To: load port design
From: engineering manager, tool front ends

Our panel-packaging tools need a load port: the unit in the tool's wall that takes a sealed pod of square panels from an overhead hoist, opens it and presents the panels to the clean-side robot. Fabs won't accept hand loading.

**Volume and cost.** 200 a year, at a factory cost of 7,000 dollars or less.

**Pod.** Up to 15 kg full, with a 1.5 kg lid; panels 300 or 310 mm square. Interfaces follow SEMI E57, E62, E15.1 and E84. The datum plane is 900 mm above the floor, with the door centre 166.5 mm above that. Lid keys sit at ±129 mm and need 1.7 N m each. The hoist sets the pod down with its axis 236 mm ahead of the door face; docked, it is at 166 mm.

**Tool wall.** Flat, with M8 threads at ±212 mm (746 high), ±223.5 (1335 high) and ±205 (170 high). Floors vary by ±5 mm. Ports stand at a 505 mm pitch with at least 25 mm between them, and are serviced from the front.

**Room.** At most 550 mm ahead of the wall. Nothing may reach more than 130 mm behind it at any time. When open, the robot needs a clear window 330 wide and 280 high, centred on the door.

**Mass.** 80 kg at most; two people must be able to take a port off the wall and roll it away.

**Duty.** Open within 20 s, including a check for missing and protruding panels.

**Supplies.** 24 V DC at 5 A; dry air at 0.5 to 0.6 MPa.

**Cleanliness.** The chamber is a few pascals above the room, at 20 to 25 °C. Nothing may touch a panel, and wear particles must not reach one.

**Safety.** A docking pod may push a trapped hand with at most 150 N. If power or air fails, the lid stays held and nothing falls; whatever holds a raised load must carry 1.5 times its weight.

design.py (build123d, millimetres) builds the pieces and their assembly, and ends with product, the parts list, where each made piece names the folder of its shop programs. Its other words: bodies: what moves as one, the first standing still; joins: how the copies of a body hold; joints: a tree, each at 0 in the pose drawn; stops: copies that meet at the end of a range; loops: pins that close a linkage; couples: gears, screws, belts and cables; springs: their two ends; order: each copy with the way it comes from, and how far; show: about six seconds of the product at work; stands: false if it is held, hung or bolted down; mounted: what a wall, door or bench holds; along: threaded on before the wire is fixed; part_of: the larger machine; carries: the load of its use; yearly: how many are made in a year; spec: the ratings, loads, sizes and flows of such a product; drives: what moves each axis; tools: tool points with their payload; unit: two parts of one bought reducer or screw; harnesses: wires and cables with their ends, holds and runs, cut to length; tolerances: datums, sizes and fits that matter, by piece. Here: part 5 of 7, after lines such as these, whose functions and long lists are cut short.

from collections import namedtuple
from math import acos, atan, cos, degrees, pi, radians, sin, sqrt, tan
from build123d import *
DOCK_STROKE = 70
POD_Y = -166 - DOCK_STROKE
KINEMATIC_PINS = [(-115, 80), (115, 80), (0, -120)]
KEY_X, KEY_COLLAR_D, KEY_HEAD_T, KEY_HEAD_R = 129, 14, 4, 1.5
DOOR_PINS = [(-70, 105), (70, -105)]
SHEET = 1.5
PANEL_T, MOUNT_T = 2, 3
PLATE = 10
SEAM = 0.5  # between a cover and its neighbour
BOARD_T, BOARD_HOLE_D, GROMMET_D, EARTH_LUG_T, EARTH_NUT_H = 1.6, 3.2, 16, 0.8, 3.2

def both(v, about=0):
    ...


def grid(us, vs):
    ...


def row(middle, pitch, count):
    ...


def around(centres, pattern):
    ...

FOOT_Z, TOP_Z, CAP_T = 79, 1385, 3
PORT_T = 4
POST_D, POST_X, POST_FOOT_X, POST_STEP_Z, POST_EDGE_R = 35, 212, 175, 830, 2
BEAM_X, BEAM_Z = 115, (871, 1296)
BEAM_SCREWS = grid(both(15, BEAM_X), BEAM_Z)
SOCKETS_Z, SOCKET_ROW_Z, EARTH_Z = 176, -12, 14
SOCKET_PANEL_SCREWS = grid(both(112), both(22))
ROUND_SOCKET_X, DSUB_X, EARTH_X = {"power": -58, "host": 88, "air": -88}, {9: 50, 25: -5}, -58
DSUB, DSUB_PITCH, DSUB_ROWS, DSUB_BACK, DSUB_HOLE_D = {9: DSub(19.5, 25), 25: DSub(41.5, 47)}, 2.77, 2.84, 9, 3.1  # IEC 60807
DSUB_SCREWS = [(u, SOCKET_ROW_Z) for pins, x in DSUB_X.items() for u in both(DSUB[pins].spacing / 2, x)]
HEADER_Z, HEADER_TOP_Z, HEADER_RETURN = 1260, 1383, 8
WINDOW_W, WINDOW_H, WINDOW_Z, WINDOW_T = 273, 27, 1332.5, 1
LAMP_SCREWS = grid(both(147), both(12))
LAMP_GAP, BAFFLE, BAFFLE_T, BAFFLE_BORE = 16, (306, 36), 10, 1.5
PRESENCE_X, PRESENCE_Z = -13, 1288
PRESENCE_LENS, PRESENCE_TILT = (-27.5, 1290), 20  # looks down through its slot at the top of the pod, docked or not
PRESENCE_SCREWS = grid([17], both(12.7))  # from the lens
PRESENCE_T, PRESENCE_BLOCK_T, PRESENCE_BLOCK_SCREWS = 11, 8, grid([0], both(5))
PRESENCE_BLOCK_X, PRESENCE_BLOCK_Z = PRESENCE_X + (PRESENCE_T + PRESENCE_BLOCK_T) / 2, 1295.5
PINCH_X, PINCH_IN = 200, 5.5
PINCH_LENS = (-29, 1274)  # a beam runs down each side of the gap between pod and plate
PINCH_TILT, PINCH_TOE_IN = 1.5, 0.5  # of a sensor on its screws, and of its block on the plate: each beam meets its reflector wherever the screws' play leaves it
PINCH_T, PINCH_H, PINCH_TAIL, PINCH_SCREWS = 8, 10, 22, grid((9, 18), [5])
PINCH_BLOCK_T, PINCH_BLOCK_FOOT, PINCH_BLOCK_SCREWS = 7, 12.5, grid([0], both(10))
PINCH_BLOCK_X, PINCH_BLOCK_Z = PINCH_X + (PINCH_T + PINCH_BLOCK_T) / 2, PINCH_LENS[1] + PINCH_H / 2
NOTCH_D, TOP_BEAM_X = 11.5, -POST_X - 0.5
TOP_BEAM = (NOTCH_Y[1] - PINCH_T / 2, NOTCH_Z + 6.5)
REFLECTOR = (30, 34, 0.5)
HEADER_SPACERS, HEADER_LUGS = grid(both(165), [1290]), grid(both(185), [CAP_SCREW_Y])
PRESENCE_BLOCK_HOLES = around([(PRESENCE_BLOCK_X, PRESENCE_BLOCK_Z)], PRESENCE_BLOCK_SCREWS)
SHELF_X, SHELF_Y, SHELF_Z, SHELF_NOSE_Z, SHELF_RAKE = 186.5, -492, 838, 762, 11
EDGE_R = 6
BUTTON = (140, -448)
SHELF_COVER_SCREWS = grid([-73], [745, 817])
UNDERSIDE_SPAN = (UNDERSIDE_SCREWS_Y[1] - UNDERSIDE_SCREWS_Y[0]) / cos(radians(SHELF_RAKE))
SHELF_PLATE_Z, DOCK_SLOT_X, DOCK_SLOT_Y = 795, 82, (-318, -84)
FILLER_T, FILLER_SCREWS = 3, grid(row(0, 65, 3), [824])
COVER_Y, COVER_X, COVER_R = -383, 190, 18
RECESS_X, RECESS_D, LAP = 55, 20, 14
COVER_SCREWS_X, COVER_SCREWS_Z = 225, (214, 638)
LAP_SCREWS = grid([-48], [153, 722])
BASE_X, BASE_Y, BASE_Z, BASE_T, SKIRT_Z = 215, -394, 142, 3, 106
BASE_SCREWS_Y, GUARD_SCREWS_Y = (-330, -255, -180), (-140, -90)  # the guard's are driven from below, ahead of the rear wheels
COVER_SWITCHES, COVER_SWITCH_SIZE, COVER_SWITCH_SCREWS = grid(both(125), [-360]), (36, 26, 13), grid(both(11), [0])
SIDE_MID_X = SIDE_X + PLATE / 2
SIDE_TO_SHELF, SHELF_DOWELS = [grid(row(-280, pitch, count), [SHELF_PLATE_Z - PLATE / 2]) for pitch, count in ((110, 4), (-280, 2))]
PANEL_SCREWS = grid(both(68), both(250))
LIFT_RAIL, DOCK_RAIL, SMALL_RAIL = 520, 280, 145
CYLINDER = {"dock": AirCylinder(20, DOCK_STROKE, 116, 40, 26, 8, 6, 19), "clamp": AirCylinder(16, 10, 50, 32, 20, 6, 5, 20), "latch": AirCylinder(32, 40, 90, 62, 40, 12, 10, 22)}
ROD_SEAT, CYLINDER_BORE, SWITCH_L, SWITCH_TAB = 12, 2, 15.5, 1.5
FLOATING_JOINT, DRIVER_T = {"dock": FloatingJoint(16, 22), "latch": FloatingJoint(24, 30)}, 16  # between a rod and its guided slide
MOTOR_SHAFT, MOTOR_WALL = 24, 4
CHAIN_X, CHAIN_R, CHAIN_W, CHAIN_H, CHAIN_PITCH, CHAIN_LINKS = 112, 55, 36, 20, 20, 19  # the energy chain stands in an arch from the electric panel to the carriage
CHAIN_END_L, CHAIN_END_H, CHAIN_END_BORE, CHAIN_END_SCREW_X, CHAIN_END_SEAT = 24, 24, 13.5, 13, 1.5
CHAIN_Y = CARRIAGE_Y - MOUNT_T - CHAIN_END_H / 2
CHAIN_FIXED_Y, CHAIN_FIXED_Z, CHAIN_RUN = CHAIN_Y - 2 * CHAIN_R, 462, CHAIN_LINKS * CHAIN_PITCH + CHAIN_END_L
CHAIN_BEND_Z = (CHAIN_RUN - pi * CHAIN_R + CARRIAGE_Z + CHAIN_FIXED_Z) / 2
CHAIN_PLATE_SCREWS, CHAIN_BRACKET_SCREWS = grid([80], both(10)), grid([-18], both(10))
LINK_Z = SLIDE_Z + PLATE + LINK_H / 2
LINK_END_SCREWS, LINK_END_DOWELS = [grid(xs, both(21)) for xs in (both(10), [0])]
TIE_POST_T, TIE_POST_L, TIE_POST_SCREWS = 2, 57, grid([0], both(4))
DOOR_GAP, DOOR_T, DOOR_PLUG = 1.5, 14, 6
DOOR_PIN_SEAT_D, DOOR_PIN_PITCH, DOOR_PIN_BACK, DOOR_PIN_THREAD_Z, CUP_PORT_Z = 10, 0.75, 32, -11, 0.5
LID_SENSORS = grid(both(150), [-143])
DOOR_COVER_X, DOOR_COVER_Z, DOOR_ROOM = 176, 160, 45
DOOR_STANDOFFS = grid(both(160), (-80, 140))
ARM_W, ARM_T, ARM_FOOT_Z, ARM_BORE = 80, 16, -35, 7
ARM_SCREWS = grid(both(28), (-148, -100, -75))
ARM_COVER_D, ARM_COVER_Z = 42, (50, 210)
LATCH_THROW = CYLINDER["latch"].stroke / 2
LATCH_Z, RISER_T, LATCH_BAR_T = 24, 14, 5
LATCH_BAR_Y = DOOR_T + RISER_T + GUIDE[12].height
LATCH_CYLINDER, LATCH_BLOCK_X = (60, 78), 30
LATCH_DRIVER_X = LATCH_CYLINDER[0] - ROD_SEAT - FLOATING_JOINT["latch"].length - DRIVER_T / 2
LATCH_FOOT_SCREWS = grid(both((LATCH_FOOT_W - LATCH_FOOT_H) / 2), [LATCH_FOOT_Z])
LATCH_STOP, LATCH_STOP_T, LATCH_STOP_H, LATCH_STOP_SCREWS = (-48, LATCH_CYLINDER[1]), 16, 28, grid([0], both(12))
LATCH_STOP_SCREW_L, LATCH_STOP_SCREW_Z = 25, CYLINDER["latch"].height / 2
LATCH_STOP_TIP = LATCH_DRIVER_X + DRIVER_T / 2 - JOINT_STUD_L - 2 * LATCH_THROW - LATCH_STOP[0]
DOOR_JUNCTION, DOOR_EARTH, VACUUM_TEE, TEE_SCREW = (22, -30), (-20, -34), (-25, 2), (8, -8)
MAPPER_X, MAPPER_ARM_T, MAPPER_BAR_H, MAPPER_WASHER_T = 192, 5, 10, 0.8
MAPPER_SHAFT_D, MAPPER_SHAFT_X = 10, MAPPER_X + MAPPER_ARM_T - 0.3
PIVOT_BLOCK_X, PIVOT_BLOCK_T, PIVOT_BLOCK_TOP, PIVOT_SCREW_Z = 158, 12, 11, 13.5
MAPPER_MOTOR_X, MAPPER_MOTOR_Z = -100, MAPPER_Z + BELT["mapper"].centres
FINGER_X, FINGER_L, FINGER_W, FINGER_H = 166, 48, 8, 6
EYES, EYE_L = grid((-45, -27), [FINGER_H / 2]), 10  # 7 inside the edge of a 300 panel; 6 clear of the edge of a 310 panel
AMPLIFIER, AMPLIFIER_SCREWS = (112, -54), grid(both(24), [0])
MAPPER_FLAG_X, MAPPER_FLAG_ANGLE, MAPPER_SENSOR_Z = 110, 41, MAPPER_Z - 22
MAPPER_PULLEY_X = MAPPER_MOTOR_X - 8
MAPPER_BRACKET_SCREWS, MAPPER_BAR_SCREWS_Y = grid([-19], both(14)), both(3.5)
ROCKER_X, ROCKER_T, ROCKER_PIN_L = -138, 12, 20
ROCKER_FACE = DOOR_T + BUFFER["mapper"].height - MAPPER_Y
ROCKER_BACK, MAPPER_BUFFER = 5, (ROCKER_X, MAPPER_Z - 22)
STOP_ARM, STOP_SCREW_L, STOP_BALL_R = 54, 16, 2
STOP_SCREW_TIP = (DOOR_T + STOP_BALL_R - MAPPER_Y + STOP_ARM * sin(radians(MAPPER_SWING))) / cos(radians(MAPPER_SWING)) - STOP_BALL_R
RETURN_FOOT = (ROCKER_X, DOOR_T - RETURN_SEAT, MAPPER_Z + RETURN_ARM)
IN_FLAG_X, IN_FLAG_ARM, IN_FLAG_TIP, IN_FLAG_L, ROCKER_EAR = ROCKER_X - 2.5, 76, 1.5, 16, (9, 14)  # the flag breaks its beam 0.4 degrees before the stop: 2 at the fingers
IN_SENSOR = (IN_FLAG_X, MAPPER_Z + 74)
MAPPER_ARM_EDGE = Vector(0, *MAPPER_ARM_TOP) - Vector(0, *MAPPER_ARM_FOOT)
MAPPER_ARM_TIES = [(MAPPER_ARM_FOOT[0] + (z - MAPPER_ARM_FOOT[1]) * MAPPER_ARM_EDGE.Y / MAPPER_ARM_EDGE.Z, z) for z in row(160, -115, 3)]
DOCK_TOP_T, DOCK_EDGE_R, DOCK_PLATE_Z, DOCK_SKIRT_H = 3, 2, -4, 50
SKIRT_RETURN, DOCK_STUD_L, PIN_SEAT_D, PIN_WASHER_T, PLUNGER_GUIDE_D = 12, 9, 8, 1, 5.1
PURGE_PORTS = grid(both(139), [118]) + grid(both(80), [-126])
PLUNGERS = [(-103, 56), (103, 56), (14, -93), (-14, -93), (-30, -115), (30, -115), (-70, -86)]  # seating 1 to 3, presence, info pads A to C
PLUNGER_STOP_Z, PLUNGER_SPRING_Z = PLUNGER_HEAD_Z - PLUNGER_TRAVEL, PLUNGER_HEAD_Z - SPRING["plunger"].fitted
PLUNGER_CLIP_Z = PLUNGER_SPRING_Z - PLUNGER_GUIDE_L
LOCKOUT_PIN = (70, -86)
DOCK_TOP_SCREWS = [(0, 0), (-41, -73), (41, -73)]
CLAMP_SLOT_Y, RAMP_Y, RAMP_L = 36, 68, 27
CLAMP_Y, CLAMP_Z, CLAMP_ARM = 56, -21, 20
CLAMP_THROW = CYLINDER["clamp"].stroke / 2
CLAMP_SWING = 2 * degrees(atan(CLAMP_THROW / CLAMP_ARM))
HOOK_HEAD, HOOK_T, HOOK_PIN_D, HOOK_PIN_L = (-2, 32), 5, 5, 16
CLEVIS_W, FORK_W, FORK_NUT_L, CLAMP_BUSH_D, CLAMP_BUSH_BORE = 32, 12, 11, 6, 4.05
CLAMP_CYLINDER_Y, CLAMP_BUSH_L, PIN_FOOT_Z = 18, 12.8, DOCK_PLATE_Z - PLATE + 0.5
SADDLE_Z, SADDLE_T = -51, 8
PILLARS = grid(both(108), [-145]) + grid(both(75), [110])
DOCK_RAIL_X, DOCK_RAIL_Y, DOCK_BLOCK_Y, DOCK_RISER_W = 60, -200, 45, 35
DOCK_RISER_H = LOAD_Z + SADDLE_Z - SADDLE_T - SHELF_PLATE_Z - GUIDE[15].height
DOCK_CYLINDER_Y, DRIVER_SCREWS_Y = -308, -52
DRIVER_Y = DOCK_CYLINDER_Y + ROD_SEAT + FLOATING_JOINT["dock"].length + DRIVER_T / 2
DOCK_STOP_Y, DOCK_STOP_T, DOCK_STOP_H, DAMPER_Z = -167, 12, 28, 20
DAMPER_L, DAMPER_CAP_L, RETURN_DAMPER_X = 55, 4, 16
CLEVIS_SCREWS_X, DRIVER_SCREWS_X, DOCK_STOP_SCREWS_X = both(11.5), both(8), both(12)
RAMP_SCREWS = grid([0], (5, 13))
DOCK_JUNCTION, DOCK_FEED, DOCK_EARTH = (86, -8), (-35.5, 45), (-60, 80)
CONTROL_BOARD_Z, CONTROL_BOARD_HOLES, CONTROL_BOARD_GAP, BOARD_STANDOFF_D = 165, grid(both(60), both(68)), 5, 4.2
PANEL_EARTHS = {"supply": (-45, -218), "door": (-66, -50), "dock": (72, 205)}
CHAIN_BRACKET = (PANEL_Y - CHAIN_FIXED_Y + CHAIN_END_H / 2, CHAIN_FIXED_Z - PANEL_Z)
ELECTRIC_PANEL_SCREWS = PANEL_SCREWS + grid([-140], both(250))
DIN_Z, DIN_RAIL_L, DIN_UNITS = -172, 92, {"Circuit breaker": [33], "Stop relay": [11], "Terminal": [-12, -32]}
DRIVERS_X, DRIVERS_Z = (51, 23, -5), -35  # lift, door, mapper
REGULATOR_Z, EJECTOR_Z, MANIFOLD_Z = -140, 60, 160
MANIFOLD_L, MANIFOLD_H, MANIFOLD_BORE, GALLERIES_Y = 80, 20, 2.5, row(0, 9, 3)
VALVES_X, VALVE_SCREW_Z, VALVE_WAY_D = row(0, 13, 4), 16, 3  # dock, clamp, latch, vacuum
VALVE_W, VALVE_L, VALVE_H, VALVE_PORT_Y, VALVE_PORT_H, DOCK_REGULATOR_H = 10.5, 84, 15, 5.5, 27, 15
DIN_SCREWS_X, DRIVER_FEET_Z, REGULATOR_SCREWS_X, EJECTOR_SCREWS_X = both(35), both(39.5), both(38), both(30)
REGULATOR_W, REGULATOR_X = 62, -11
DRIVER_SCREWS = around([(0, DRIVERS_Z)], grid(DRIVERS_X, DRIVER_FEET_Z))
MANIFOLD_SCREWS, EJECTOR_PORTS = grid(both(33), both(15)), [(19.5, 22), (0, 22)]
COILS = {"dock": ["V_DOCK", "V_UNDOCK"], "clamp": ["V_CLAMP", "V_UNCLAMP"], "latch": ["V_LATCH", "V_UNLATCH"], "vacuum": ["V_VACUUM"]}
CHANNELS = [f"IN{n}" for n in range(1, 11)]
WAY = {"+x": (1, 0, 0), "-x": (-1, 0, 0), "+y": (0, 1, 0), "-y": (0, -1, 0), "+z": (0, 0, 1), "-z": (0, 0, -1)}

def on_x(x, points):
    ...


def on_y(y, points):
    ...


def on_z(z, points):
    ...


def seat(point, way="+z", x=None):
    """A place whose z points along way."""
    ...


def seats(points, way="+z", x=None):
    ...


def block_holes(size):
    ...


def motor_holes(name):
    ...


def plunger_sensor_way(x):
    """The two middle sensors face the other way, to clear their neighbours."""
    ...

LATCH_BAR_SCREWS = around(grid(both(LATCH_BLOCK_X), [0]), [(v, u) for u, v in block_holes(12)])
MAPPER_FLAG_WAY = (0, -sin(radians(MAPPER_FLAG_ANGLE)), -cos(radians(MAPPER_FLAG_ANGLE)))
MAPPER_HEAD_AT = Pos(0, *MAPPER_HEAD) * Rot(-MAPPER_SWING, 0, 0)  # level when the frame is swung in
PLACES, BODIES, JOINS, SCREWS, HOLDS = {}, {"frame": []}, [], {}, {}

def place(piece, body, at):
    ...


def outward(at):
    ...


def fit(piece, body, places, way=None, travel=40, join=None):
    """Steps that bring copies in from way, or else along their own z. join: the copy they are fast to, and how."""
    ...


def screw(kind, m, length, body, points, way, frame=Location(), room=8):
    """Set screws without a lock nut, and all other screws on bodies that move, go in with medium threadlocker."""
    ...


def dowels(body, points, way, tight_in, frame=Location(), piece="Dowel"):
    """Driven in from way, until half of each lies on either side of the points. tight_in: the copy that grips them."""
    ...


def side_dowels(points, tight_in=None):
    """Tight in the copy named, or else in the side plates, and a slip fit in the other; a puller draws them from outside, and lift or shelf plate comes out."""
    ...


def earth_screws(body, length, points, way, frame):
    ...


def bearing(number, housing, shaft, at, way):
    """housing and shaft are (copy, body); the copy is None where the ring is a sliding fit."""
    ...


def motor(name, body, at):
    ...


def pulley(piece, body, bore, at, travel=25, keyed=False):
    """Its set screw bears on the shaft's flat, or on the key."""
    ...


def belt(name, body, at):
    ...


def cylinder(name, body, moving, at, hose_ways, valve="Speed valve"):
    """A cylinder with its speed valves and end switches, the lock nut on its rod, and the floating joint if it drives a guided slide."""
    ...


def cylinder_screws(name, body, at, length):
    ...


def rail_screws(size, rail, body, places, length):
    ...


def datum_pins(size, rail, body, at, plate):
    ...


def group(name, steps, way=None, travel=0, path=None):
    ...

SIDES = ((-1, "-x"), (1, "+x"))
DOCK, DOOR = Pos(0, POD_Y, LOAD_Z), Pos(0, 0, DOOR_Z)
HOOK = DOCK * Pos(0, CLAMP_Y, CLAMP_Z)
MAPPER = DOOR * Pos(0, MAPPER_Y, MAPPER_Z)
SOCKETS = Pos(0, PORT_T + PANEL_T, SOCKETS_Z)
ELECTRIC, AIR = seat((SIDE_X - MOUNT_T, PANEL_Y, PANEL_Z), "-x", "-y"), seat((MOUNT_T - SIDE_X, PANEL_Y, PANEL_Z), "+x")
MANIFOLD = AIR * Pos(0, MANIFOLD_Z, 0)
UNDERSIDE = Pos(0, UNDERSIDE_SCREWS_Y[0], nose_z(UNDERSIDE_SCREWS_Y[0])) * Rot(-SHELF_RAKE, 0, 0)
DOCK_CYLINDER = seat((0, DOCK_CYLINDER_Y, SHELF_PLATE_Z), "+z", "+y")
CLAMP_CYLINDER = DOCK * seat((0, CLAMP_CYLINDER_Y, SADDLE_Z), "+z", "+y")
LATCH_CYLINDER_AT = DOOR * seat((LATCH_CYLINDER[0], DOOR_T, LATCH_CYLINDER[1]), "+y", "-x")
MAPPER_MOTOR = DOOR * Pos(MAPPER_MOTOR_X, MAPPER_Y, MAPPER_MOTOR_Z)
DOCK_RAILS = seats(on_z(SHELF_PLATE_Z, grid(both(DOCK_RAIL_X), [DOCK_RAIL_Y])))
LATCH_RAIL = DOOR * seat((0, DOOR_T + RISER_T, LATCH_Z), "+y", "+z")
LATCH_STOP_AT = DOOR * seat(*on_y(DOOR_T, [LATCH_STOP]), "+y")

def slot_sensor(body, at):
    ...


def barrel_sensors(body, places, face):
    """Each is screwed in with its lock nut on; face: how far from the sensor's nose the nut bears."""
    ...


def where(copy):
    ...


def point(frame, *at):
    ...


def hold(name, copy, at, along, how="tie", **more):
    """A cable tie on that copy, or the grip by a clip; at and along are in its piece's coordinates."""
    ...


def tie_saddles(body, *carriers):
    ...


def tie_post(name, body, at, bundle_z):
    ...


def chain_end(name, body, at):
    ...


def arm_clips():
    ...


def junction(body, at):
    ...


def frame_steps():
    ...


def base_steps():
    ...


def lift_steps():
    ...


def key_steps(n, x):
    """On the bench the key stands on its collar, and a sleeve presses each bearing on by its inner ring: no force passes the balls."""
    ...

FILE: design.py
def mapper_steps():
    head, pivots = MAPPER * MAPPER_HEAD_AT, [MAPPER * seat((side * PIVOT_BLOCK_X, 0, 0), way) for side, way in SIDES]
    return [
        *slot_sensor("door", DOOR * seat((MAPPER_FLAG_X, DOOR_T, MAPPER_SENSOR_Z), "+y", "-x")),
        *slot_sensor("door", DOOR * seat(*on_y(DOOR_T, [IN_SENSOR]), "+y", "+z")),
        *fit("Beam amplifier", "door", DOOR * seat(*on_y(DOOR_T, [AMPLIFIER]), "+y")),
        *screw("Cap", 3, 16, "door", on_y(DOOR_T + 10, around([AMPLIFIER], AMPLIFIER_SCREWS)), "+y", DOOR),
        *group("mapper motor", [
            *fit("Mapper motor bracket", "door", MAPPER_MOTOR, "+y"),
            motor("mapper", "door", MAPPER_MOTOR * seat((0, 0, 0), "-x")),
            *screw("Cap", 3, 8, "door", on_x(-MOTOR_WALL, motor_holes("mapper")), "-x", MAPPER_MOTOR),
            *pulley("Motor pulley", "mapper motor", 5, MAPPER_MOTOR * seat((MAPPER_PULLEY_X - MAPPER_MOTOR_X, 0, 0), "-x")),
        ], "+y", 50),
        *screw("Cap", 3, 10, "door", on_y(DOOR_T + MOTOR_WALL, around([(MAPPER_MOTOR_X, MAPPER_MOTOR_Z)], MAPPER_BRACKET_SCREWS)), "+y", DOOR),
        *fit("Mapper buffer", "door", DOOR * seat(*on_y(DOOR_T, [MAPPER_BUFFER]), "+y"), travel=15),
        *fit("Mapper spring", "door", DOOR * seat(RETURN_FOOT, "+y"), travel=15),
        *group("mapper shaft", [
            *fit("Mapper shaft", "mapper", MAPPER, "+y"),
            *fit("Mapper flag", "mapper", MAPPER * seat((MAPPER_FLAG_X, 0, 0), MAPPER_FLAG_WAY) * Pos(0, 0, -MAPPER_SHAFT_D / 2), join=("Mapper shaft-1", "press")),
            *pulley("Mapper pulley", "mapper", MAPPER_SHAFT_D, MAPPER * seat((MAPPER_PULLEY_X, 0, 0), "-x"), 100),
            *fit("Mapper rocker", "mapper", MAPPER * Pos(ROCKER_X, 0, 0), "-x", 75),
            *fit("Rocker pin", "mapper", MAPPER * seat((ROCKER_X, ROCKER_FACE + 0.5, 0), "+y"), travel=25, join=("Mapper shaft-1", "press")),
            *fit("Mapper stop screw", "mapper", MAPPER * seat((ROCKER_X, STOP_SCREW_TIP, STOP_ARM), "+y"), travel=20),
            *fit("Thin nut M4", "mapper", MAPPER * seat((ROCKER_X, ROCKER_BACK, STOP_ARM), "+y"), travel=10),
            *screw("Set", 3, IN_FLAG_L, "mapper", [(IN_FLAG_X, IN_FLAG_TIP + IN_FLAG_L, IN_FLAG_ARM)], "+y", MAPPER),
            *fit("Thin nut M3", "mapper", MAPPER * seat((IN_FLAG_X, ROCKER_EAR[1], IN_FLAG_ARM), "+y"), travel=10),
            *[bearing(688, (f"Pivot block-{n}", "door"), ("Mapper shaft-1", "mapper"), at, None) for n, at in enumerate(pivots, 1)],
            *fit("Pivot block", "door", pivots, travel=45),
        ], "+y", 50),
        belt("mapper", "door", MAPPER * seat((MAPPER_PULLEY_X, 0, 0), "-x", "+z")),
        *screw("Cap", 4, 40, "door", on_y(PIVOT_BLOCK_TOP, grid(both(PIVOT_BLOCK_X + PIVOT_BLOCK_T / 2), both(PIVOT_SCREW_Z))), "+y", MAPPER),
        *fit("Mapper arm", "mapper", MAPPER * Pos(-MAPPER_X - MAPPER_ARM_T, 0, 0), "-x"),
        *fit("Mapper arm", "mapper", MAPPER * Pos(MAPPER_X, 0, 0), "+x"),
        *fit("Mapper washer", "mapper", [MAPPER * seat((side * (MAPPER_X + MAPPER_ARM_T), 0, 0), way) for side, way in SIDES]),
        *[s for side, way in SIDES for s in screw("Pan", 3, 8, "mapper", [(side * (MAPPER_X + MAPPER_ARM_T + MAPPER_WASHER_T), 0, 0)], way, MAPPER)],
        *fit("Mapper bar", "mapper", head),
        *[s for side, way in SIDES for s in screw("Pan", 3, 12, "mapper", on_x(side * (MAPPER_X + MAPPER_ARM_T), grid(MAPPER_BAR_SCREWS_Y, [0])), way, head)],
        *fit("Mapper finger", "mapper", [head * Pos(x, 0, MAPPER_BAR_H / 2) for x in both(FINGER_X)]),
        *screw("Pan", 3, 12, "mapper", on_z(MAPPER_BAR_H / 2 + FINGER_H, grid(both(FINGER_X), MAPPER_BAR_SCREWS_Y)), "+z", head),
        *[s for n, (side, way) in enumerate(SIDES, 1)
          for s in fit("Mapper eye", "mapper", [head * seat((side * (FINGER_X - FINGER_W / 2), y, z + MAPPER_BAR_H / 2), way) for y, z in EYES], travel=12, join=(f"Mapper finger-{n}", "glue"))],
    ]


def door_steps():
    return [
        *group("door", [
            *fit("Door plate", "door", DOOR, "+y"),
            *tie_saddles("door", "Door plate-1"),
            *fit("Door seal", "door", DOOR * seat((0, DOOR_PLUG, 0), "-y"), join=("Door plate-1", "glue")),
            *fit("Suction cup", "door", [DOOR * at for at in seats(on_y(0, DOOR_PINS), "-y")]),
            *fit("Door pin", "door", [DOOR * at for at in seats(on_y(0, DOOR_PINS), "-y")]),
            *fit("Door pin nut", "door", [DOOR * at for at in seats(on_y(DOOR_T, DOOR_PINS), "+y")]),
            *fit("Elbow", "door", [DOOR * seat((x, DOOR_PIN_BACK, z), "+y", (0, 0, -z)) for x, z in DOOR_PINS]),
            *barrel_sensors("door", [DOOR * at for at in seats(on_y(2, LID_SENSORS), "+y")], DOOR_T - 2),
            *fit("Latch riser", "door", LATCH_RAIL * Pos(0, 0, -RISER_T)),
            *fit("Small rail", "door", LATCH_RAIL),
            *rail_screws(12, SMALL_RAIL, "door", [LATCH_RAIL], 25),
            *fit("Small guide block", "latch", [LATCH_RAIL * Pos(0, y, 0) for y in both(LATCH_BLOCK_X, LATCH_THROW)], "+x", 100),
            *[s for n, x in enumerate(both(KEY_X), 1) for s in key_steps(n, x)],
            *group("latch cylinder", [
                *cylinder("latch", "door", "latch", LATCH_CYLINDER_AT, ("+x", (2, 0, 1))),
                *fit("Latch driver", "latch", DOOR * Pos(LATCH_DRIVER_X, DOOR_T + CYLINDER["latch"].height / 2, LATCH_CYLINDER[1]), "-x"),
            ], "+y", 50),
            *cylinder_screws("latch", "door", LATCH_CYLINDER_AT, 45),
            *fit("Latch bar", "latch", DOOR * Pos(LATCH_THROW, LATCH_BAR_Y, LATCH_Z), "+y"),
            *screw("Cap", 3, 8, "latch", on_y(LATCH_BAR_Y + LATCH_BAR_T, around([(LATCH_THROW, LATCH_Z)], LATCH_BAR_SCREWS)), "+y", DOOR),
            *screw("Cap", 4, 12, "latch", on_y(LATCH_BAR_Y + LATCH_BAR_T, around([(LATCH_DRIVER_X, LATCH_CYLINDER[1])], LATCH_FOOT_SCREWS)), "+y", DOOR),
            *fit("Latch stop", "door", LATCH_STOP_AT),
            *screw("Cap", 4, 35, "door", on_z(LATCH_STOP_H, LATCH_STOP_SCREWS), "+z", LATCH_STOP_AT),
            *screw("Set", 6, LATCH_STOP_SCREW_L, "door", [(LATCH_STOP_TIP - LATCH_STOP_SCREW_L, 0, LATCH_STOP_SCREW_Z)], "-x", LATCH_STOP_AT),
            *fit("Thin nut M6", "door", LATCH_STOP_AT * seat((-LATCH_STOP_T / 2, 0, LATCH_STOP_SCREW_Z), "-x"), travel=10),
            *fit("Door arm", "door", Pos(0, DOOR_T, LINK_Z), "+y"),
            *screw("Cap", 5, 16, "door", on_y(DOOR_T + ARM_T - ARM_BORE, ARM_SCREWS), "+y", DOOR),
            *mapper_steps(),
            *junction("door", DOOR * seat(*on_y(DOOR_T, [DOOR_JUNCTION]), "+y", "-x")),
            *fit("Vacuum tee", "door", DOOR * seat(*on_y(DOOR_T, [VACUUM_TEE]), "+y", "-x")),
            *screw("Pan", 3, 16, "door", on_y(DOOR_T + 9, around([VACUUM_TEE], [TEE_SCREW])), "+y", DOOR),
            *tie_saddles("door", "Door arm-1"),
            *earth_screws("door", 8, on_y(DOOR_T, [DOOR_EARTH]), "+y", DOOR),
            *fit("Door standoff", "door", [DOOR * at for at in seats(on_y(DOOR_T, DOOR_STANDOFFS), "+y")]),
        ], "+y", 60),
        dowels("door", on_y(0, LINK_END_DOWELS), "+y", "Door link-1", frame=where("Door arm-1")),
        *screw("Cap", 6, 20, "door", on_y(DOOR_T + ARM_T - ARM_BORE, around([(0, LINK_Z)], LINK_END_SCREWS)), "+y"),
        *fit("Protrusion sensor", "frame", seats(on_y(PORT_T, grid([BEAM_X], BEAM_Z)), "+y")),
        *screw("Pan", 3, 8, "frame", on_y(PORT_T + 4.5, BEAM_SCREWS), "+y"),
    ]


def socket_steps():
    """The panel is wired on the bench. Its tails are fed in through the port plate's window, and it is screwed on from the tool's side."""
    return [
        *group("sockets", [
            *fit("Socket panel", "frame", SOCKETS, "-y"),
            *[s for name, x in ROUND_SOCKET_X.items() for s in fit(f"{name.title()} inlet", "frame", SOCKETS * seat((x, 0, SOCKET_ROW_Z), "+y"))],
            *fit("Thin nut M12", "frame", [SOCKETS * seat((x, -PANEL_T, SOCKET_ROW_Z), "-y") for x in ROUND_SOCKET_X.values()]),
            *[s for pins, x in DSUB_X.items() for s in fit(f"Socket {pins} way", "frame", SOCKETS * seat((x, 0, SOCKET_ROW_Z), "+y"))],
            *fit("Socket post", "frame", [SOCKETS * at for at in seats(on_y(1, DSUB_SCREWS), "+y")]),
            *fit("Nut M3", "frame", [SOCKETS * at for at in seats(on_y(-PANEL_T, DSUB_SCREWS), "-y")]),
            *screw("Pan", 4, 12, "frame", [(EARTH_X, 0, EARTH_Z)], "+y", SOCKETS),
            *fit("Nut M4", "frame", SOCKETS * seat((EARTH_X, -PANEL_T, EARTH_Z), "-y")),
            *fit("Nut M4", "frame", SOCKETS * seat((EARTH_X, -PANEL_T - EARTH_NUT_H - EARTH_LUG_T, EARTH_Z), "-y"), travel=10),  # clamps the earth lug
        ], "+y", 60),
        *screw("Pan", 4, 6, "frame", on_y(0, SOCKET_PANEL_SCREWS), "+y", SOCKETS),
    ]

def control_steps():
    on_rail = ELECTRIC * Pos(0, DIN_Z, 0)
    front_ports, rear_ports = [[MANIFOLD * seat((side * MANIFOLD_L / 2, y, MANIFOLD_H / 2), way) for y in GALLERIES_Y] for side, way in SIDES]
    dock_station, *cylinder_valves, vacuum_valve = [MANIFOLD * Pos(x, 0, MANIFOLD_H) for x in VALVES_X]
    return [
        *group("electric panel", [
            *fit("Electric panel", "frame", ELECTRIC),
            *fit("Board standoff", "frame", [ELECTRIC * Pos(u, CONTROL_BOARD_Z + v, -MOUNT_T) for u, v in CONTROL_BOARD_HOLES], "+x", join=("Electric panel-1", "press")),
            *fit("Control board", "frame", ELECTRIC * Pos(0, CONTROL_BOARD_Z, CONTROL_BOARD_GAP)),
            *screw("Pan", 3, 6, "frame", on_z(CONTROL_BOARD_GAP + BOARD_T, around([(0, CONTROL_BOARD_Z)], CONTROL_BOARD_HOLES)), "+z", ELECTRIC),
            *fit("Stepper driver", "frame", [ELECTRIC * Pos(u, DRIVERS_Z, 0) for u in DRIVERS_X]),
            *screw("Pan", 3, 6, "frame", on_z(3, DRIVER_SCREWS), "+z", ELECTRIC),
            *fit("DIN rail", "frame", on_rail),
            *screw("Pan", 4, 8, "frame", on_z(1, grid(DIN_SCREWS_X, [0])), "+z", on_rail),
            *fit("Nut M4", "frame", [on_rail * at for at in seats(on_z(-MOUNT_T, grid(DIN_SCREWS_X, [0])), "-z")]),
            *[s for piece, places in DIN_UNITS.items() for s in fit(piece, "frame", [on_rail * Pos(u, 0, 0) for u in places], "+y", 100, join=("DIN rail-1", "clamp"))],
            *earth_screws("frame", 6, on_z(0, PANEL_EARTHS.values()), "+z", ELECTRIC),
            *fit("Chain bracket", "frame", ELECTRIC * Pos(CHAIN_BRACKET)),
            *screw("Pan", 4, 6, "frame", on_z(MOUNT_T, around([CHAIN_BRACKET], CHAIN_BRACKET_SCREWS)), "+z", ELECTRIC),
            *chain_end("loop", "frame", seat((CHAIN_X, CHAIN_FIXED_Y - CHAIN_END_H / 2, CHAIN_FIXED_Z), "+y", "-x")),
            *tie_saddles("frame", "Electric panel-1", "Chain bracket-1"),
        ], path=[[-8, 0, 0], [0, -280, 0]]),
        *screw("Pan", 4, 10, "frame", on_z(0, ELECTRIC_PANEL_SCREWS), "+z", ELECTRIC),
        *group("air panel", [
            *fit("Air panel", "frame", AIR),
            *fit("Filter regulator", "frame", AIR * Pos(0, REGULATOR_Z, 0)),
            *screw("Pan", 4, 10, "frame", on_z(2, grid(REGULATOR_SCREWS_X, [REGULATOR_Z])), "+z", AIR),
            *fit("Nut M4", "frame", [AIR * at for at in seats(on_z(-MOUNT_T, grid(REGULATOR_SCREWS_X, [REGULATOR_Z])), "-z")]),
            *fit("Vacuum ejector", "frame", AIR * Pos(0, EJECTOR_Z, 0)),
            *screw("Cap", 3, 16, "frame", on_z(13, grid(EJECTOR_SCREWS_X, [EJECTOR_Z])), "+z", AIR),
            *fit("Manifold", "frame", MANIFOLD),
            *screw("Cap", 4, 25, "frame", on_z(MANIFOLD_H - MANIFOLD_BORE, MANIFOLD_SCREWS), "+z", MANIFOLD),
            *fit("Nut M4", "frame", [MANIFOLD * at for at in seats(on_z(-MOUNT_T, MANIFOLD_SCREWS), "-z")]),
            *fit("Port plug", "frame", [rear_ports[1], *front_ports[::2]]),
            *fit("Supply elbow", "frame", front_ports[1] * Rot(0, 0, 180)),
            *fit("Silencer", "frame", rear_ports[::2]),
            *fit("Dock regulator", "frame", dock_station),
            *fit("Dock valve", "frame", dock_station * Pos(0, 0, DOCK_REGULATOR_H)),
            *screw("Cap", 2.5, 35, "frame", on_z(DOCK_REGULATOR_H + VALVE_H, grid([0], both(VALVE_SCREW_Z))), "+z", dock_station),
            *fit("Solenoid valve", "frame", cylinder_valves),
            *fit("Vacuum valve", "frame", vacuum_valve),
            *screw("Cap", 2.5, 20, "frame", on_z(MANIFOLD_H + VALVE_H, grid(VALVES_X[1:], both(VALVE_SCREW_Z))), "+z", MANIFOLD),
            *tie_saddles("frame", "Air panel-1"),
        ], path=[[8, 0, 0], [0, -220, 0]]),
        *screw("Pan", 4, 10, "frame", on_z(0, PANEL_SCREWS), "+z", AIR),
        *socket_steps(),
        *fit("Energy chain", "frame", Pos(CHAIN_X, CHAIN_Y - CHAIN_R, CHAIN_BEND_Z), travel=380),
    ]


def shelf_steps():
    damper = SHELF_PLATE_Z + DAMPER_Z
    return [
        *group("shelf plate", [
            *fit("Shelf plate", "frame", Pos(0, 0, SHELF_PLATE_Z)),
            *datum_pins(15, DOCK_RAIL, "frame", DOCK_RAILS[1], "Shelf plate-1"),
            *fit("Dock rail", "frame", DOCK_RAILS),
            *rail_screws(15, DOCK_RAIL, "frame", DOCK_RAILS, 16),
            *fit("Dock guide block", "dock", seats(on_z(SHELF_PLATE_Z, grid(both(DOCK_RAIL_X), both(DOCK_BLOCK_Y, POD_Y)))), "-y", 320),
            *tie_saddles("frame", "Shelf plate-1"),
        ], "+z", 60),
        *side_dowels(SHELF_DOWELS, "Shelf plate-1"),
        *[s for side, way in SIDES for s in screw("Cap", 5, 20, "frame", on_x(side * POST_FOOT_X, SIDE_TO_SHELF), way)],
        *fit("Shelf filler", "frame", Location(), "-y"),
        *screw("Pan", 3, 6, "frame", on_y(-FILLER_T, FILLER_SCREWS), "-y", room=110),
        *group("dock cylinder", cylinder("dock", "frame", "dock", DOCK_CYLINDER, ("-x", "+x"), "Dock speed valve"), "+z", 50),
        *cylinder_screws("dock", "frame", DOCK_CYLINDER, 30),
        *fit("Dock stop", "frame", Pos(0, DOCK_STOP_Y, SHELF_PLATE_Z)),
        *screw("Cap", 4, 35, "frame", on_z(SHELF_PLATE_Z + DOCK_STOP_H, grid(DOCK_STOP_SCREWS_X, [DOCK_STOP_Y])), "+z"),
        *fit("Dock damper", "frame", seat((0, DRIVER_Y + DRIVER_T / 2 + DOCK_STROKE, damper), "-y"), travel=DAMPER_L),
        *fit("Damper nut", "frame", seat((0, DOCK_STOP_Y + DOCK_STOP_T / 2, damper), "+y")),
    ]


def shelf_cover_steps():
    corner = (SHELF_X - EDGE_R, SHELF_Y + EDGE_R, SHELF_Z)
    return [
        *fit("Cover standoff", "frame", [at for side, way in SIDES for at in seats(on_x(side * POST_FOOT_X, SHELF_COVER_SCREWS), way)]),
        *group("shelf cover", [
            *fit("Shelf cover", "frame", Location()),
            *fit("Shelf corner", "frame", [Pos(corner), Pos(-corner[0], *corner[1:]) * Rot(0, 0, -90)], join=("Shelf cover-1", "weld")),  # TIG
            *fit("Access button", "frame", Pos(*BUTTON, SHELF_Z)),
            *fit("Button nut", "frame", seat((*BUTTON, SHELF_Z - SHEET), "-z")),
        ], "-y", 500),
        *fit("Shelf underside", "frame", UNDERSIDE, "-z"),
        *screw("Pan", 4, 12, "frame", on_z(-SHEET, grid(both(SIDE_MID_X), (0, UNDERSIDE_SPAN))), "-z", UNDERSIDE),
        *fit("Corner cover right", "frame", Location(), "+x", 60),
        *fit("Corner cover left", "frame", Location(), "-x", 60),
        *[s for side, way in SIDES for s in screw("Pan", 4, 8, "frame", on_x(side * (SHELF_X + SHEET), SHELF_COVER_SCREWS), way)],
    ]


def dock_steps():
    under, saddle_under, fork_z = DOCK_PLATE_Z - PLATE, SADDLE_Z - SADDLE_T, CLAMP_Z - CLAMP_ARM
    rod_z = SHELF_PLATE_Z + CYLINDER["dock"].height / 2
    return [
        {"put": [place("Dock driver", "dock", Pos(0, DRIVER_Y, rod_z))], "path": [[0, 20, 0], [0, 0, 60]]},
        *fit("Dock damper", "dock", seat((RETURN_DAMPER_X, DOCK_CYLINDER_Y, rod_z), "-y"), "+y", DAMPER_L),
        *fit("Damper nut", "dock", seat((RETURN_DAMPER_X, DRIVER_Y + DRIVER_T / 2, rod_z), "+y")),
        *group("left riser", [
            *fit("Dock riser", "dock", DOCK * Pos(-DOCK_RAIL_X, 0, saddle_under - DOCK_RISER_H)),
            *tie_post("riser", "dock", where("Dock riser-1") * seat((DOCK_RISER_W / 2, DOCK_FEED[1], DOCK_RISER_H / 2), "+x", "-y"), TIE_POST_T + 4.5),
        ], "+z", 90),
        *fit("Dock riser", "dock", DOCK * Pos(DOCK_RAIL_X, 0, saddle_under - DOCK_RISER_H)),
        *group("saddle", [
            *fit("Dock saddle", "dock", DOCK * Pos(0, 0, SADDLE_Z)),
            *[s for x, y in PLUNGERS for s in slot_sensor("dock", DOCK * seat((x, y, SADDLE_Z), "+z", (plunger_sensor_way(x), 0, 0)))],
            *fit("Dock pillar", "dock", [DOCK * Pos(x, y, SADDLE_Z) for x, y in PILLARS]),
            *screw("Sunk", 5, 20, "dock", on_z(saddle_under, PILLARS), "-z", DOCK),
            *fit("Clamp clevis", "dock", DOCK * Pos(0, CLAMP_Y, SADDLE_Z)),
            *screw("Sunk", 4, 16, "dock", on_z(saddle_under, grid(CLEVIS_SCREWS_X, [CLAMP_Y])), "-z", DOCK),
            *group("clamp cylinder", [
                *cylinder("clamp", "dock", "clamp rod", CLAMP_CYLINDER, ("+x", "-x")),
                *fit("Clamp fork", "clamp rod", DOCK * Pos(0, CLAMP_CYLINDER_Y + ROD_SEAT, fork_z), "+y"),
                *fit("Fork pin", "clamp rod", DOCK * seat((-FORK_W / 2, CLAMP_Y - CLAMP_THROW, fork_z), "+x"), join=("Clamp fork-1", "press")),
            ], "+z", 50),
            *cylinder_screws("clamp", "dock", CLAMP_CYLINDER, 25),
            *group("clamp hook", [
                *fit("Clamp hook", "clamp", HOOK),
                *fit("Clamp bush", "clamp", HOOK * seat((0, 0, 0), "+x"), join=("Clamp hook-1", "press")),
                *fit("Hook pin", "clamp", HOOK * seat((-HOOK_PIN_L / 2, *HOOK_HEAD), "+x"), join=("Clamp hook-1", "press")),
            ], (0, sin(radians(CLAMP_SWING / 2)), cos(radians(CLAMP_SWING / 2))), 40),
            *fit("Clamp pivot", "dock", DOCK * seat((-CLEVIS_W / 2, CLAMP_Y, CLAMP_Z), "+x"), join=("Clamp clevis-1", "press")),
            *junction("dock", DOCK * Pos(*DOCK_JUNCTION, SADDLE_Z) * Rot(0, 0, 180)),
            *tie_saddles("dock", "Dock saddle-1"),
        ], "+z", 40),
        *screw("Cap", 4, 30, "dock", on_z(SADDLE_Z, around(grid(both(DOCK_RAIL_X), both(DOCK_BLOCK_Y)), block_holes(15))), "+z", DOCK),
        *screw("Cap", 5, 16, "dock", on_z(SADDLE_Z, grid(DRIVER_SCREWS_X, [DRIVER_SCREWS_Y])), "+z", DOCK),
        *group("dock plate", [
            *fit("Dock plate", "dock", DOCK * Pos(0, 0, DOCK_PLATE_Z)),
            *fit("Plunger bush", "dock", [DOCK * Pos(at) for at in PLUNGERS], join=("Dock plate-1", "press")),
            *fit("Kinematic pin", "dock", [DOCK * Pos(at) for at in KINEMATIC_PINS]),
            *fit("Pin washer", "dock", [DOCK * at for at in seats(on_z(under, KINEMATIC_PINS), "-z")]),
            *screw("Cap", 4, 8, "dock", on_z(under - PIN_WASHER_T, KINEMATIC_PINS), "-z", DOCK),
            *fit("Lockout pin", "dock", DOCK * Pos(*LOCKOUT_PIN, DOCK_PLATE_Z)),
            *fit("Purge blank", "dock", [DOCK * Pos(x, y, DOCK_PLATE_Z) for x, y in PURGE_PORTS]),
            *fit("Clamp ramp", "dock", DOCK * Pos(0, RAMP_Y, DOCK_PLATE_Z)),
            *screw("Cap", 3, 16, "dock", on_z(under, around([(0, RAMP_Y)], RAMP_SCREWS)), "-z", DOCK),
            *earth_screws("dock", 8, on_z(under, [DOCK_EARTH]), "-z", DOCK),
            *fit("Plunger spring", "dock", [DOCK * Pos(x, y, PLUNGER_SPRING_Z) for x, y in PLUNGERS]),
            *[s for n, at in enumerate(PLUNGERS, 1) for s in fit("Plunger", f"plunger {n}", DOCK * Pos(at), travel=50)],
            *[s for n, at in enumerate(PLUNGERS, 1) for s in fit("Plunger clip", f"plunger {n}", DOCK * seat((*at, PLUNGER_CLIP_Z), "-z", "-y"), "+y", 8)],
        ], "+z", 70),
        *screw("Sunk", 5, 20, "dock", on_z(DOCK_PLATE_Z, PILLARS), "+z", DOCK),
        *group("dock cover", [
            *fit("Dock top", "dock", DOCK * Pos(0, 0, DOCK_PLATE_Z)),
            *fit("Dock skirt right", "dock", DOCK * Pos(0, 0, DOCK_PLATE_Z), "-z", join=("Dock top-1", "weld")),  # TIG, stitched inside
            *fit("Dock skirt left", "dock", DOCK * Pos(0, 0, DOCK_PLATE_Z), "-z", 60, join=("Dock top-1", "weld")),
        ], "+z", 80),
        *screw("Sunk", 3, 10, "dock", on_z(DOCK_PLATE_Z + DOCK_TOP_T, DOCK_TOP_SCREWS), "+z", DOCK),
    ]


def side_beam_steps(side):
    foot, inward = Pos(side * PINCH_BLOCK_X, 0, PINCH_BLOCK_Z) * Rot(0, side * PINCH_TOE_IN, 0), (-side, 0, 0)
    lens = foot * Pos(side * (PINCH_X - PINCH_BLOCK_X), PINCH_LENS[0], -PINCH_H / 2) * Rot(PINCH_TILT, 0, 0)
    return [
        *fit("Pinch block", "frame", foot, "-y"),
        *screw("Cap", 3, 16, "frame", on_y(-PINCH_BLOCK_FOOT, PINCH_BLOCK_SCREWS), "-y", foot),
        *fit("Pinch sensor", "frame", lens, "-y"),
        *screw("Cap", 3, 14, "frame", on_x(-side * PINCH_T / 2, PINCH_SCREWS), inward, lens),
    ]


def header_sensor_steps():
    presence, top_beam = Pos(PRESENCE_X, *PRESENCE_LENS) * Rot(PRESENCE_TILT, 0, 0), seat((TOP_BEAM_X, *TOP_BEAM), "-x", "-y") * Rot(-PINCH_TILT, 0, 0)
    step_x = POST_FOOT_X + SEAM + REFLECTOR[0] / 2
    return [
        *fit("Presence block", "frame", Pos(PRESENCE_BLOCK_X, 0, PRESENCE_BLOCK_Z), "-y"),
        *fit("Presence sensor", "frame", presence, "-y"),
        *screw("Cap", 3, 16, "frame", on_x(-PRESENCE_T / 2, PRESENCE_SCREWS), "-x", presence),
        *screw("Sunk", 3, 10, "frame", on_y(PORT_T, PRESENCE_BLOCK_HOLES), "+y"),
        *[s for side, _ in SIDES for s in side_beam_steps(side)],
        *fit("Pinch sensor", "frame", top_beam, "+z", 10),
        *screw("Pan", 3, 12, "frame", on_x(PINCH_T / 2, PINCH_SCREWS), "+x", top_beam),
        *[s for x, post in zip(both(step_x), ("Post left-1", "Post right-1")) for s in fit("Reflector", "frame", Pos(x, -POST_D / 2, POST_STEP_Z), join=(post, "glue"))],
        *fit("Reflector", "frame", seat((POST_X, -POST_D / 2, HEADER_Z - SEAM - REFLECTOR[0] / 2), "-x", "+z"), travel=5, join=("Post right-1", "glue")),
    ]


def header_steps():
    lamps = seat((0, 0, WINDOW_Z), "-y")
    return [
        *fit("Lamp spacer", "frame", [lamps * Pos(at) for at in LAMP_SCREWS]),
        *fit("Lamp board", "frame", lamps * Pos(0, 0, LAMP_GAP)),
        *fit("Lamp baffle", "frame", lamps * Pos(0, 0, LAMP_GAP + BOARD_T)),
        *screw("Cap", 3, 30, "frame", on_z(LAMP_GAP + BOARD_T + BAFFLE_T - BAFFLE_BORE, LAMP_SCREWS), "+z", lamps),
        *fit("Status window", "frame", lamps * Pos(0, 0, LAMP_GAP + BOARD_T + BAFFLE_T), join=("Lamp baffle-1", "glue")),
        *group("header", [
            *fit("Header cover", "frame", Location(), "-y"),
            *fit("Header spacer", "frame", seats(on_y(0, HEADER_SPACERS), "-y"), "+y", join=("Header cover-1", "weld")),  # stud welds
            *fit("Header lug", "frame", [Pos(x, 0, TOP_Z) for x, _ in HEADER_LUGS], "+y", join=("Header cover-1", "weld")),  # TIG
        ], "-y", 50),
        *screw("Sunk", 3, 10, "frame", on_z(TOP_Z + CAP_T, HEADER_LUGS), "+z"),
    ]


def closing_steps():
    left_magnet, right_magnet = seats([(x, COVER_Y + SHEET, BASE_Z + COVER_SWITCH_SIZE[2] / 2) for x, _ in COVER_SWITCHES], "+y")
    return [
        *arm_clips(),
        *group("door cover", [
            *fit("Door cover", "door", DOOR * Pos(0, DOOR_T, 0), "+y"),
            *fit("Edge grommet", "door", DOOR * Pos(DOOR_COVER_X, DOOR_T, AMPLIFIER[1]), "-y", 25, join=("Door cover-1", "glue")),
        ], "+y", 60),
        *screw("Pan", 4, 8, "door", on_y(DOOR_T + DOOR_ROOM + SHEET, DOOR_STANDOFFS), "+y", DOOR),
        *fit("Arm cover", "door", Pos(0, DOOR_T, LINK_Z), "+y", 60),
        *[s for side, way in SIDES for s in screw("Pan", 3, 8, "door", [(side * (ARM_W / 2 + SHEET), DOOR_T + ARM_T / 2, LINK_Z + z) for z in ARM_COVER_Z], way)],
        {"put": [place("Belt guard", "frame", Pos(0, 0, BASE_Z))], "path": [[0, 0, -85], [0, -480, 0]]},
        *screw("Cap", 5, 10, "frame", on_z(BASE_Z - SHEET, grid(both(SIDE_MID_X), GUARD_SCREWS_Y)), "-z"),
        *group("lower cover", [
            *fit("Lower cover right", "frame", Location(), "+x"),
            *fit("Clinch nut", "frame", seats(on_y(COVER_Y + RECESS_D + SHEET, LAP_SCREWS), "+y"), join=("Lower cover right-1", "press")),
            *fit("Cover magnet", "frame", right_magnet, join=("Lower cover right-1", "glue")),
        ], path=[[8, 0, 0], [0, -480, 0]]),  # from the front: the next port stands 35 away
        *group("outer lower cover", [  # laps over the other; each half opens a switch of its own
            *fit("Lower cover left", "frame", Location(), "-x"),
            *fit("Cover magnet", "frame", left_magnet, join=("Lower cover left-1", "glue")),
        ], path=[[-8, 0, 0], [0, -480, 0]]),
        *screw("Pan", 4, 6, "frame", on_y(COVER_Y + RECESS_D - SHEET, LAP_SCREWS), "-y"),
        *screw("Pan", 4, 8, "frame", on_y(-POST_D - SHEET, grid(both(COVER_SCREWS_X), COVER_SCREWS_Z)), "-y"),
    ]


ORDER = (frame_steps() + base_steps() + header_sensor_steps() + lift_steps() + door_steps() + control_steps()
         + shelf_steps() + dock_steps() + shelf_cover_steps() + header_steps() + closing_steps())

# ================================================================ Wires and hoses
# Supply  Source                                Rating          Feeds
# 24V_IN  the tool, by the power inlet          24 V DC 4 A     the 5 A breaker
# +24V    breaker                               24 V 4 A        control board, contacts of the stop relay
# +24M    stop relay, first contact             24 V 3 A        three stepper drivers
# +24B    stop relay, second contact            24 V 0.35 A     VM; parted from +24M at a stop, so that a back-driven motor cannot hold the brake off
# VM      1 A fuse on the control board         24 V 0.35 A     lift brake, seven valve coils
# VS      1 A fuse on the control board         24 V 0.75 A     sensors and their couplers, hoist handshake, the 5 V converter
# +5V     converter on the control board        5 V 0.4 A       logic, Ethernet, lamps, the drivers' inputs
# Air     the tool, by the air inlet            0.5 to 0.6 MPa  shut-off valve, filter regulator, manifold
#
# Load                                          Drive or input             Harness
# Lift motor, and its brake                     driver 1; J3               Lift motor
# Door motor, mapper motor                      drivers 2 and 3            Lift loop
# Dock cylinder                                 valve 1, on J6             Valves, Dock hoses
# Clamp cylinder                                valve 2, on J6             Valves, Dock loop
# Latch cylinder                                valve 3, on J6             Valves, Lift loop
# Ejector and suction cups                      vacuum valve, on J6        Valves, Ejector supply, Lift loop, Upper cup, Lower cup
# Pressure switch, vacuum switch                J6                         Valves
# Door shut, door back                          J4                         Lift loop
# Latch ends, lid, mapper ends, mapping beams   J4, by junction board 1    Lift loop, Door sensors, Mapper eyes
# Seating, placement, info pads, clamp ends     J5, by junction board 2    Dock loop, Dock sensors
# Dock ends, lift ends, top beam, protrusion    J7                         Frame sensors
# Access button                                 J7                         Frame sensors
# Lamps, pod presence, side beams               J8, by the lamp board      Header feed, Header sensors
# Ethernet, RS-232, hoist handshake             J9, J10, J11               Host
# The tool's emergency stop, cover switches     coil of the stop relay     Supply
#
# The stop relay drops at an emergency stop and when either half of the lower cover comes off. Then the brake holds the lift, the spring parks the mapper,
# the closed centres of two valves hold clamp and latch, and the turned keys keep the lid on the door. The dock's valve vents both sides: the cylinder's end lock
# holds a docked pod with 215 N, more than the door can push, and short of the port a hand pushes the dock back.
# The dock's speed valves meter in as well as out, so that it starts softly from the vented state. The controller first fills the side that holds it back,
# and reverses it at a broken pinch beam. A map counts only if the swung-in sensor stays on over the whole mapping stroke.
# Earth: from the inlet to the socket panel and the electric panel, and from there to the door plate and the dock plate. The seats of the lugs, of the kinematic pins
# and of the keys' bearings are bare, and so are all threads, by which the screws bond frame and covers. The chain's fixed end clamps the screens of its cables.
# Settings: the regulator to 0.45 MPa, for at least 3.1 N m on each key; the dock's regulator to 0.35 MPa, for 110 N, and its four needles to 50 mm/s;
# the door's driver to 0.5 A, for 187 N against the 80 N of lid, seal and guides; the mapper's stop screw until the arms stand 9 off the port plate,
# and then its flag screw until the swung-in sensor switches, and one turn more; the latch rod, drawn in, in its floating joint until the keys stand upright,
# and then, run out, the latch's stop screw until they lie level.
COLOURS = ["brown", "blue", "black", "white", "grey", "violet", "orange", "yellow", "green", "red", "pink"]
PHASES = {"A+": "black", "A-": "green", "B+": "red", "B-": "blue"}
ELBOW_MOUTH, ELBOW_THROAT, SENSOR_CABLE_D = (17, 0, 8), (15, 0, 8), 2.4
VALVES = dict(zip(COILS, ("Dock valve-1", "Solenoid valve-1", "Solenoid valve-2", "Vacuum valve-1")))
SENSOR_ENDS = {"Slot sensor": ("JST ZH 3", (6.5, -1, 3), "+x", "+y"), "Protrusion sensor": ("JST ZH 3", (-10, 0, 10), "-x", "+y"), "Barrel sensor": ("lead", (0, 0, 20), "+z"),
               "Cylinder switch": ("lead", (-SWITCH_L, 0, 2), "-x"), "Presence sensor": ("lead", (0, 20, 10), "+y"), "Beam amplifier": ("lead", (-35, 0, 5), "-x"),
               "Vacuum ejector": ("lead", (40, 20, 6.5), "+x"), "Filter regulator": ("lead", (REGULATOR_X + 14, 0, 51), "+x"), "Pinch sensor": ("lead", (0, PINCH_TAIL, 8), "+y"),
               "Cover switch": ("lead", (COVER_SWITCH_SIZE[0] / 2, 0, COVER_SWITCH_SIZE[2] / 2), "+x")}


def end(copy, by, at, out, pins_along=None, **more):
    """Where wires or a hose meet a copy, in its piece's coordinates."""
    ways = {key: outward(where(copy) * seat(at, way)) for key, way in (("out", out), ("row", pins_along)) if way}
    return {"on": copy, "by": by, "at": point(where(copy), *at), **ways, **more}


def sensor(copy, **more):
    return end(copy, *SENSOR_ENDS[copy.rpartition("-")[0]], keyed="label", **more)


def plug(ref, board="Control board-1", **more):
    return {"board": board, "ref": ref, **more}


def terminal(copy, side, height=22):
    return end(copy, "ferrule", (0, side * (24 if copy.startswith("Terminal") else 40), height), (0, side, 0), "+x")


def panel_earth(name, out):
    return end("Electric panel-1", "ring M4", (*PANEL_EARTHS[name], 0), out, "+z")


def elbow(copy):
    return end(copy, "fitting", ELBOW_MOUTH, "+x")


def valve_port(name, side):
    return end(VALVES[name], "fitting", (0, VALVE_PORT_Y * side, VALVE_PORT_H), "+z")


def solder_cups(pins):
    """The back of a D-sub socket, with its two rows."""
    copy = f"Socket {pins} way-1"
    cups = [(u, v) for count, v in ((pins // 2 + 1, DSUB_ROWS / 2), (pins // 2, -DSUB_ROWS / 2)) for u in row(0, -DSUB_PITCH, count)]
    return end(copy, "solder", (0, 0, -DSUB_BACK), "-z", "-x", after=ON_BENCH, pins={str(n): point(where(copy), u, v, -DSUB_BACK) for n, (u, v) in enumerate(cups, 1)})


def motor_plug(n, **more):
    return end(f"Stepper driver-{n}", "pluggable 3.81 4", (0, 0, 45), "+z", "+x", keyed="label", **more)


def sensor_wires(socket, nets, signals, on_board=None):
    """Each sensor's end is named for its signal. on_board: what the board calls the signals."""
    return [[net if k != 1 or name == signal else f"{name}>{signal}", f"{socket}.{nets.index(name) + k}", f"{signal}.{k + 1}", f"AWG28 {colour}", 0.02]
            for signal, name in zip(signals, on_board or signals) for k, (net, colour) in enumerate((("VS", "brown"), (name, "black"), ("GND", "blue")))]


def pin_to_pin(a, b, nets, size, amps):
    return [[net, f"{a}.{pin}", f"{b}.{pin}", f"{size} {COLOURS[(pin - 1) % len(COLOURS)]}", amps] for pin, net in enumerate(nets, 1) if net]


def jacketed(kind, d, wires):
    """One cable, with these wires as its cores."""
    ends = [[at.split(".") for at in wire[1:3]] for wire in wires]
    return {"kind": kind, "d": d, "from": ends[0][0][0], "to": ends[0][1][0],
            "cores": [[net, a[1], b[1], size.split()[-1], amps] for (net, _, _, size, amps), (a, b) in zip(wires, ends)]}


def sensor_cables(socket, signals):
    return [jacketed("3x0.08 cable", SENSOR_CABLE_D, sensor_wires(socket, PINS[socket], [signal])) for signal in signals]


def trunk(socket, signals):
    nets = ["VS", "GND", *[f"{signal}>{channel}" for signal, channel in zip(signals, CHANNELS)]]
    return {"kind": "12x0.08 chain cable", "from": socket, "to": "junction",
            "cores": [[net, str(pin), str(pin), colour, 0.15 if pin < 3 else 0.01] for pin, (net, colour) in enumerate(zip(nets, COLOURS), 1)]}


def motor_cable(axis, kind, amps):
    return {"kind": kind, "from": f"{axis} driver", "to": f"{axis} motor",
            "cores": [[f"{axis.upper()}_{phase}", str(pin), str(pin), colour, amps] for pin, (phase, colour) in enumerate(PHASES.items(), 1)]}


def hose(a, b, d=4):
    return {"kind": {4: "PU hose 4x2.5", 6: "PU hose 6x4"}[d], "d": d, "from": a, "to": b}


def harness(name, after, ends, runs, wires=(), cables=(), forks=None):
    """forks: the loose breakouts, each with its place and the way that the bundle runs there."""
    named = [item for run in runs for item in (run["via"] if isinstance(run, dict) else run) if isinstance(item, str)]
    holds = {n: HOLDS[n] for n in named if n in HOLDS} | {n: {"at": at, "along": WAY[along]} for n, (at, along) in (forks or {}).items()}
    return {"name": name, "after": after, "ends": ends, "holds": holds, "runs": runs, "wires": list(wires), "cables": list(cables)}


for n, x in enumerate(row(0, 145, 3), 1):
    hold(f"bar {n}", "Mapper bar-1", (x, 0, 6.5), "+x")
for n, (y, z) in enumerate(MAPPER_ARM_TIES, 1):
    hold(f"mapper arm {n}", "Mapper arm-2", (MAPPER_ARM_T / 2, y + 1.5, z), tuple(MAPPER_ARM_EDGE))
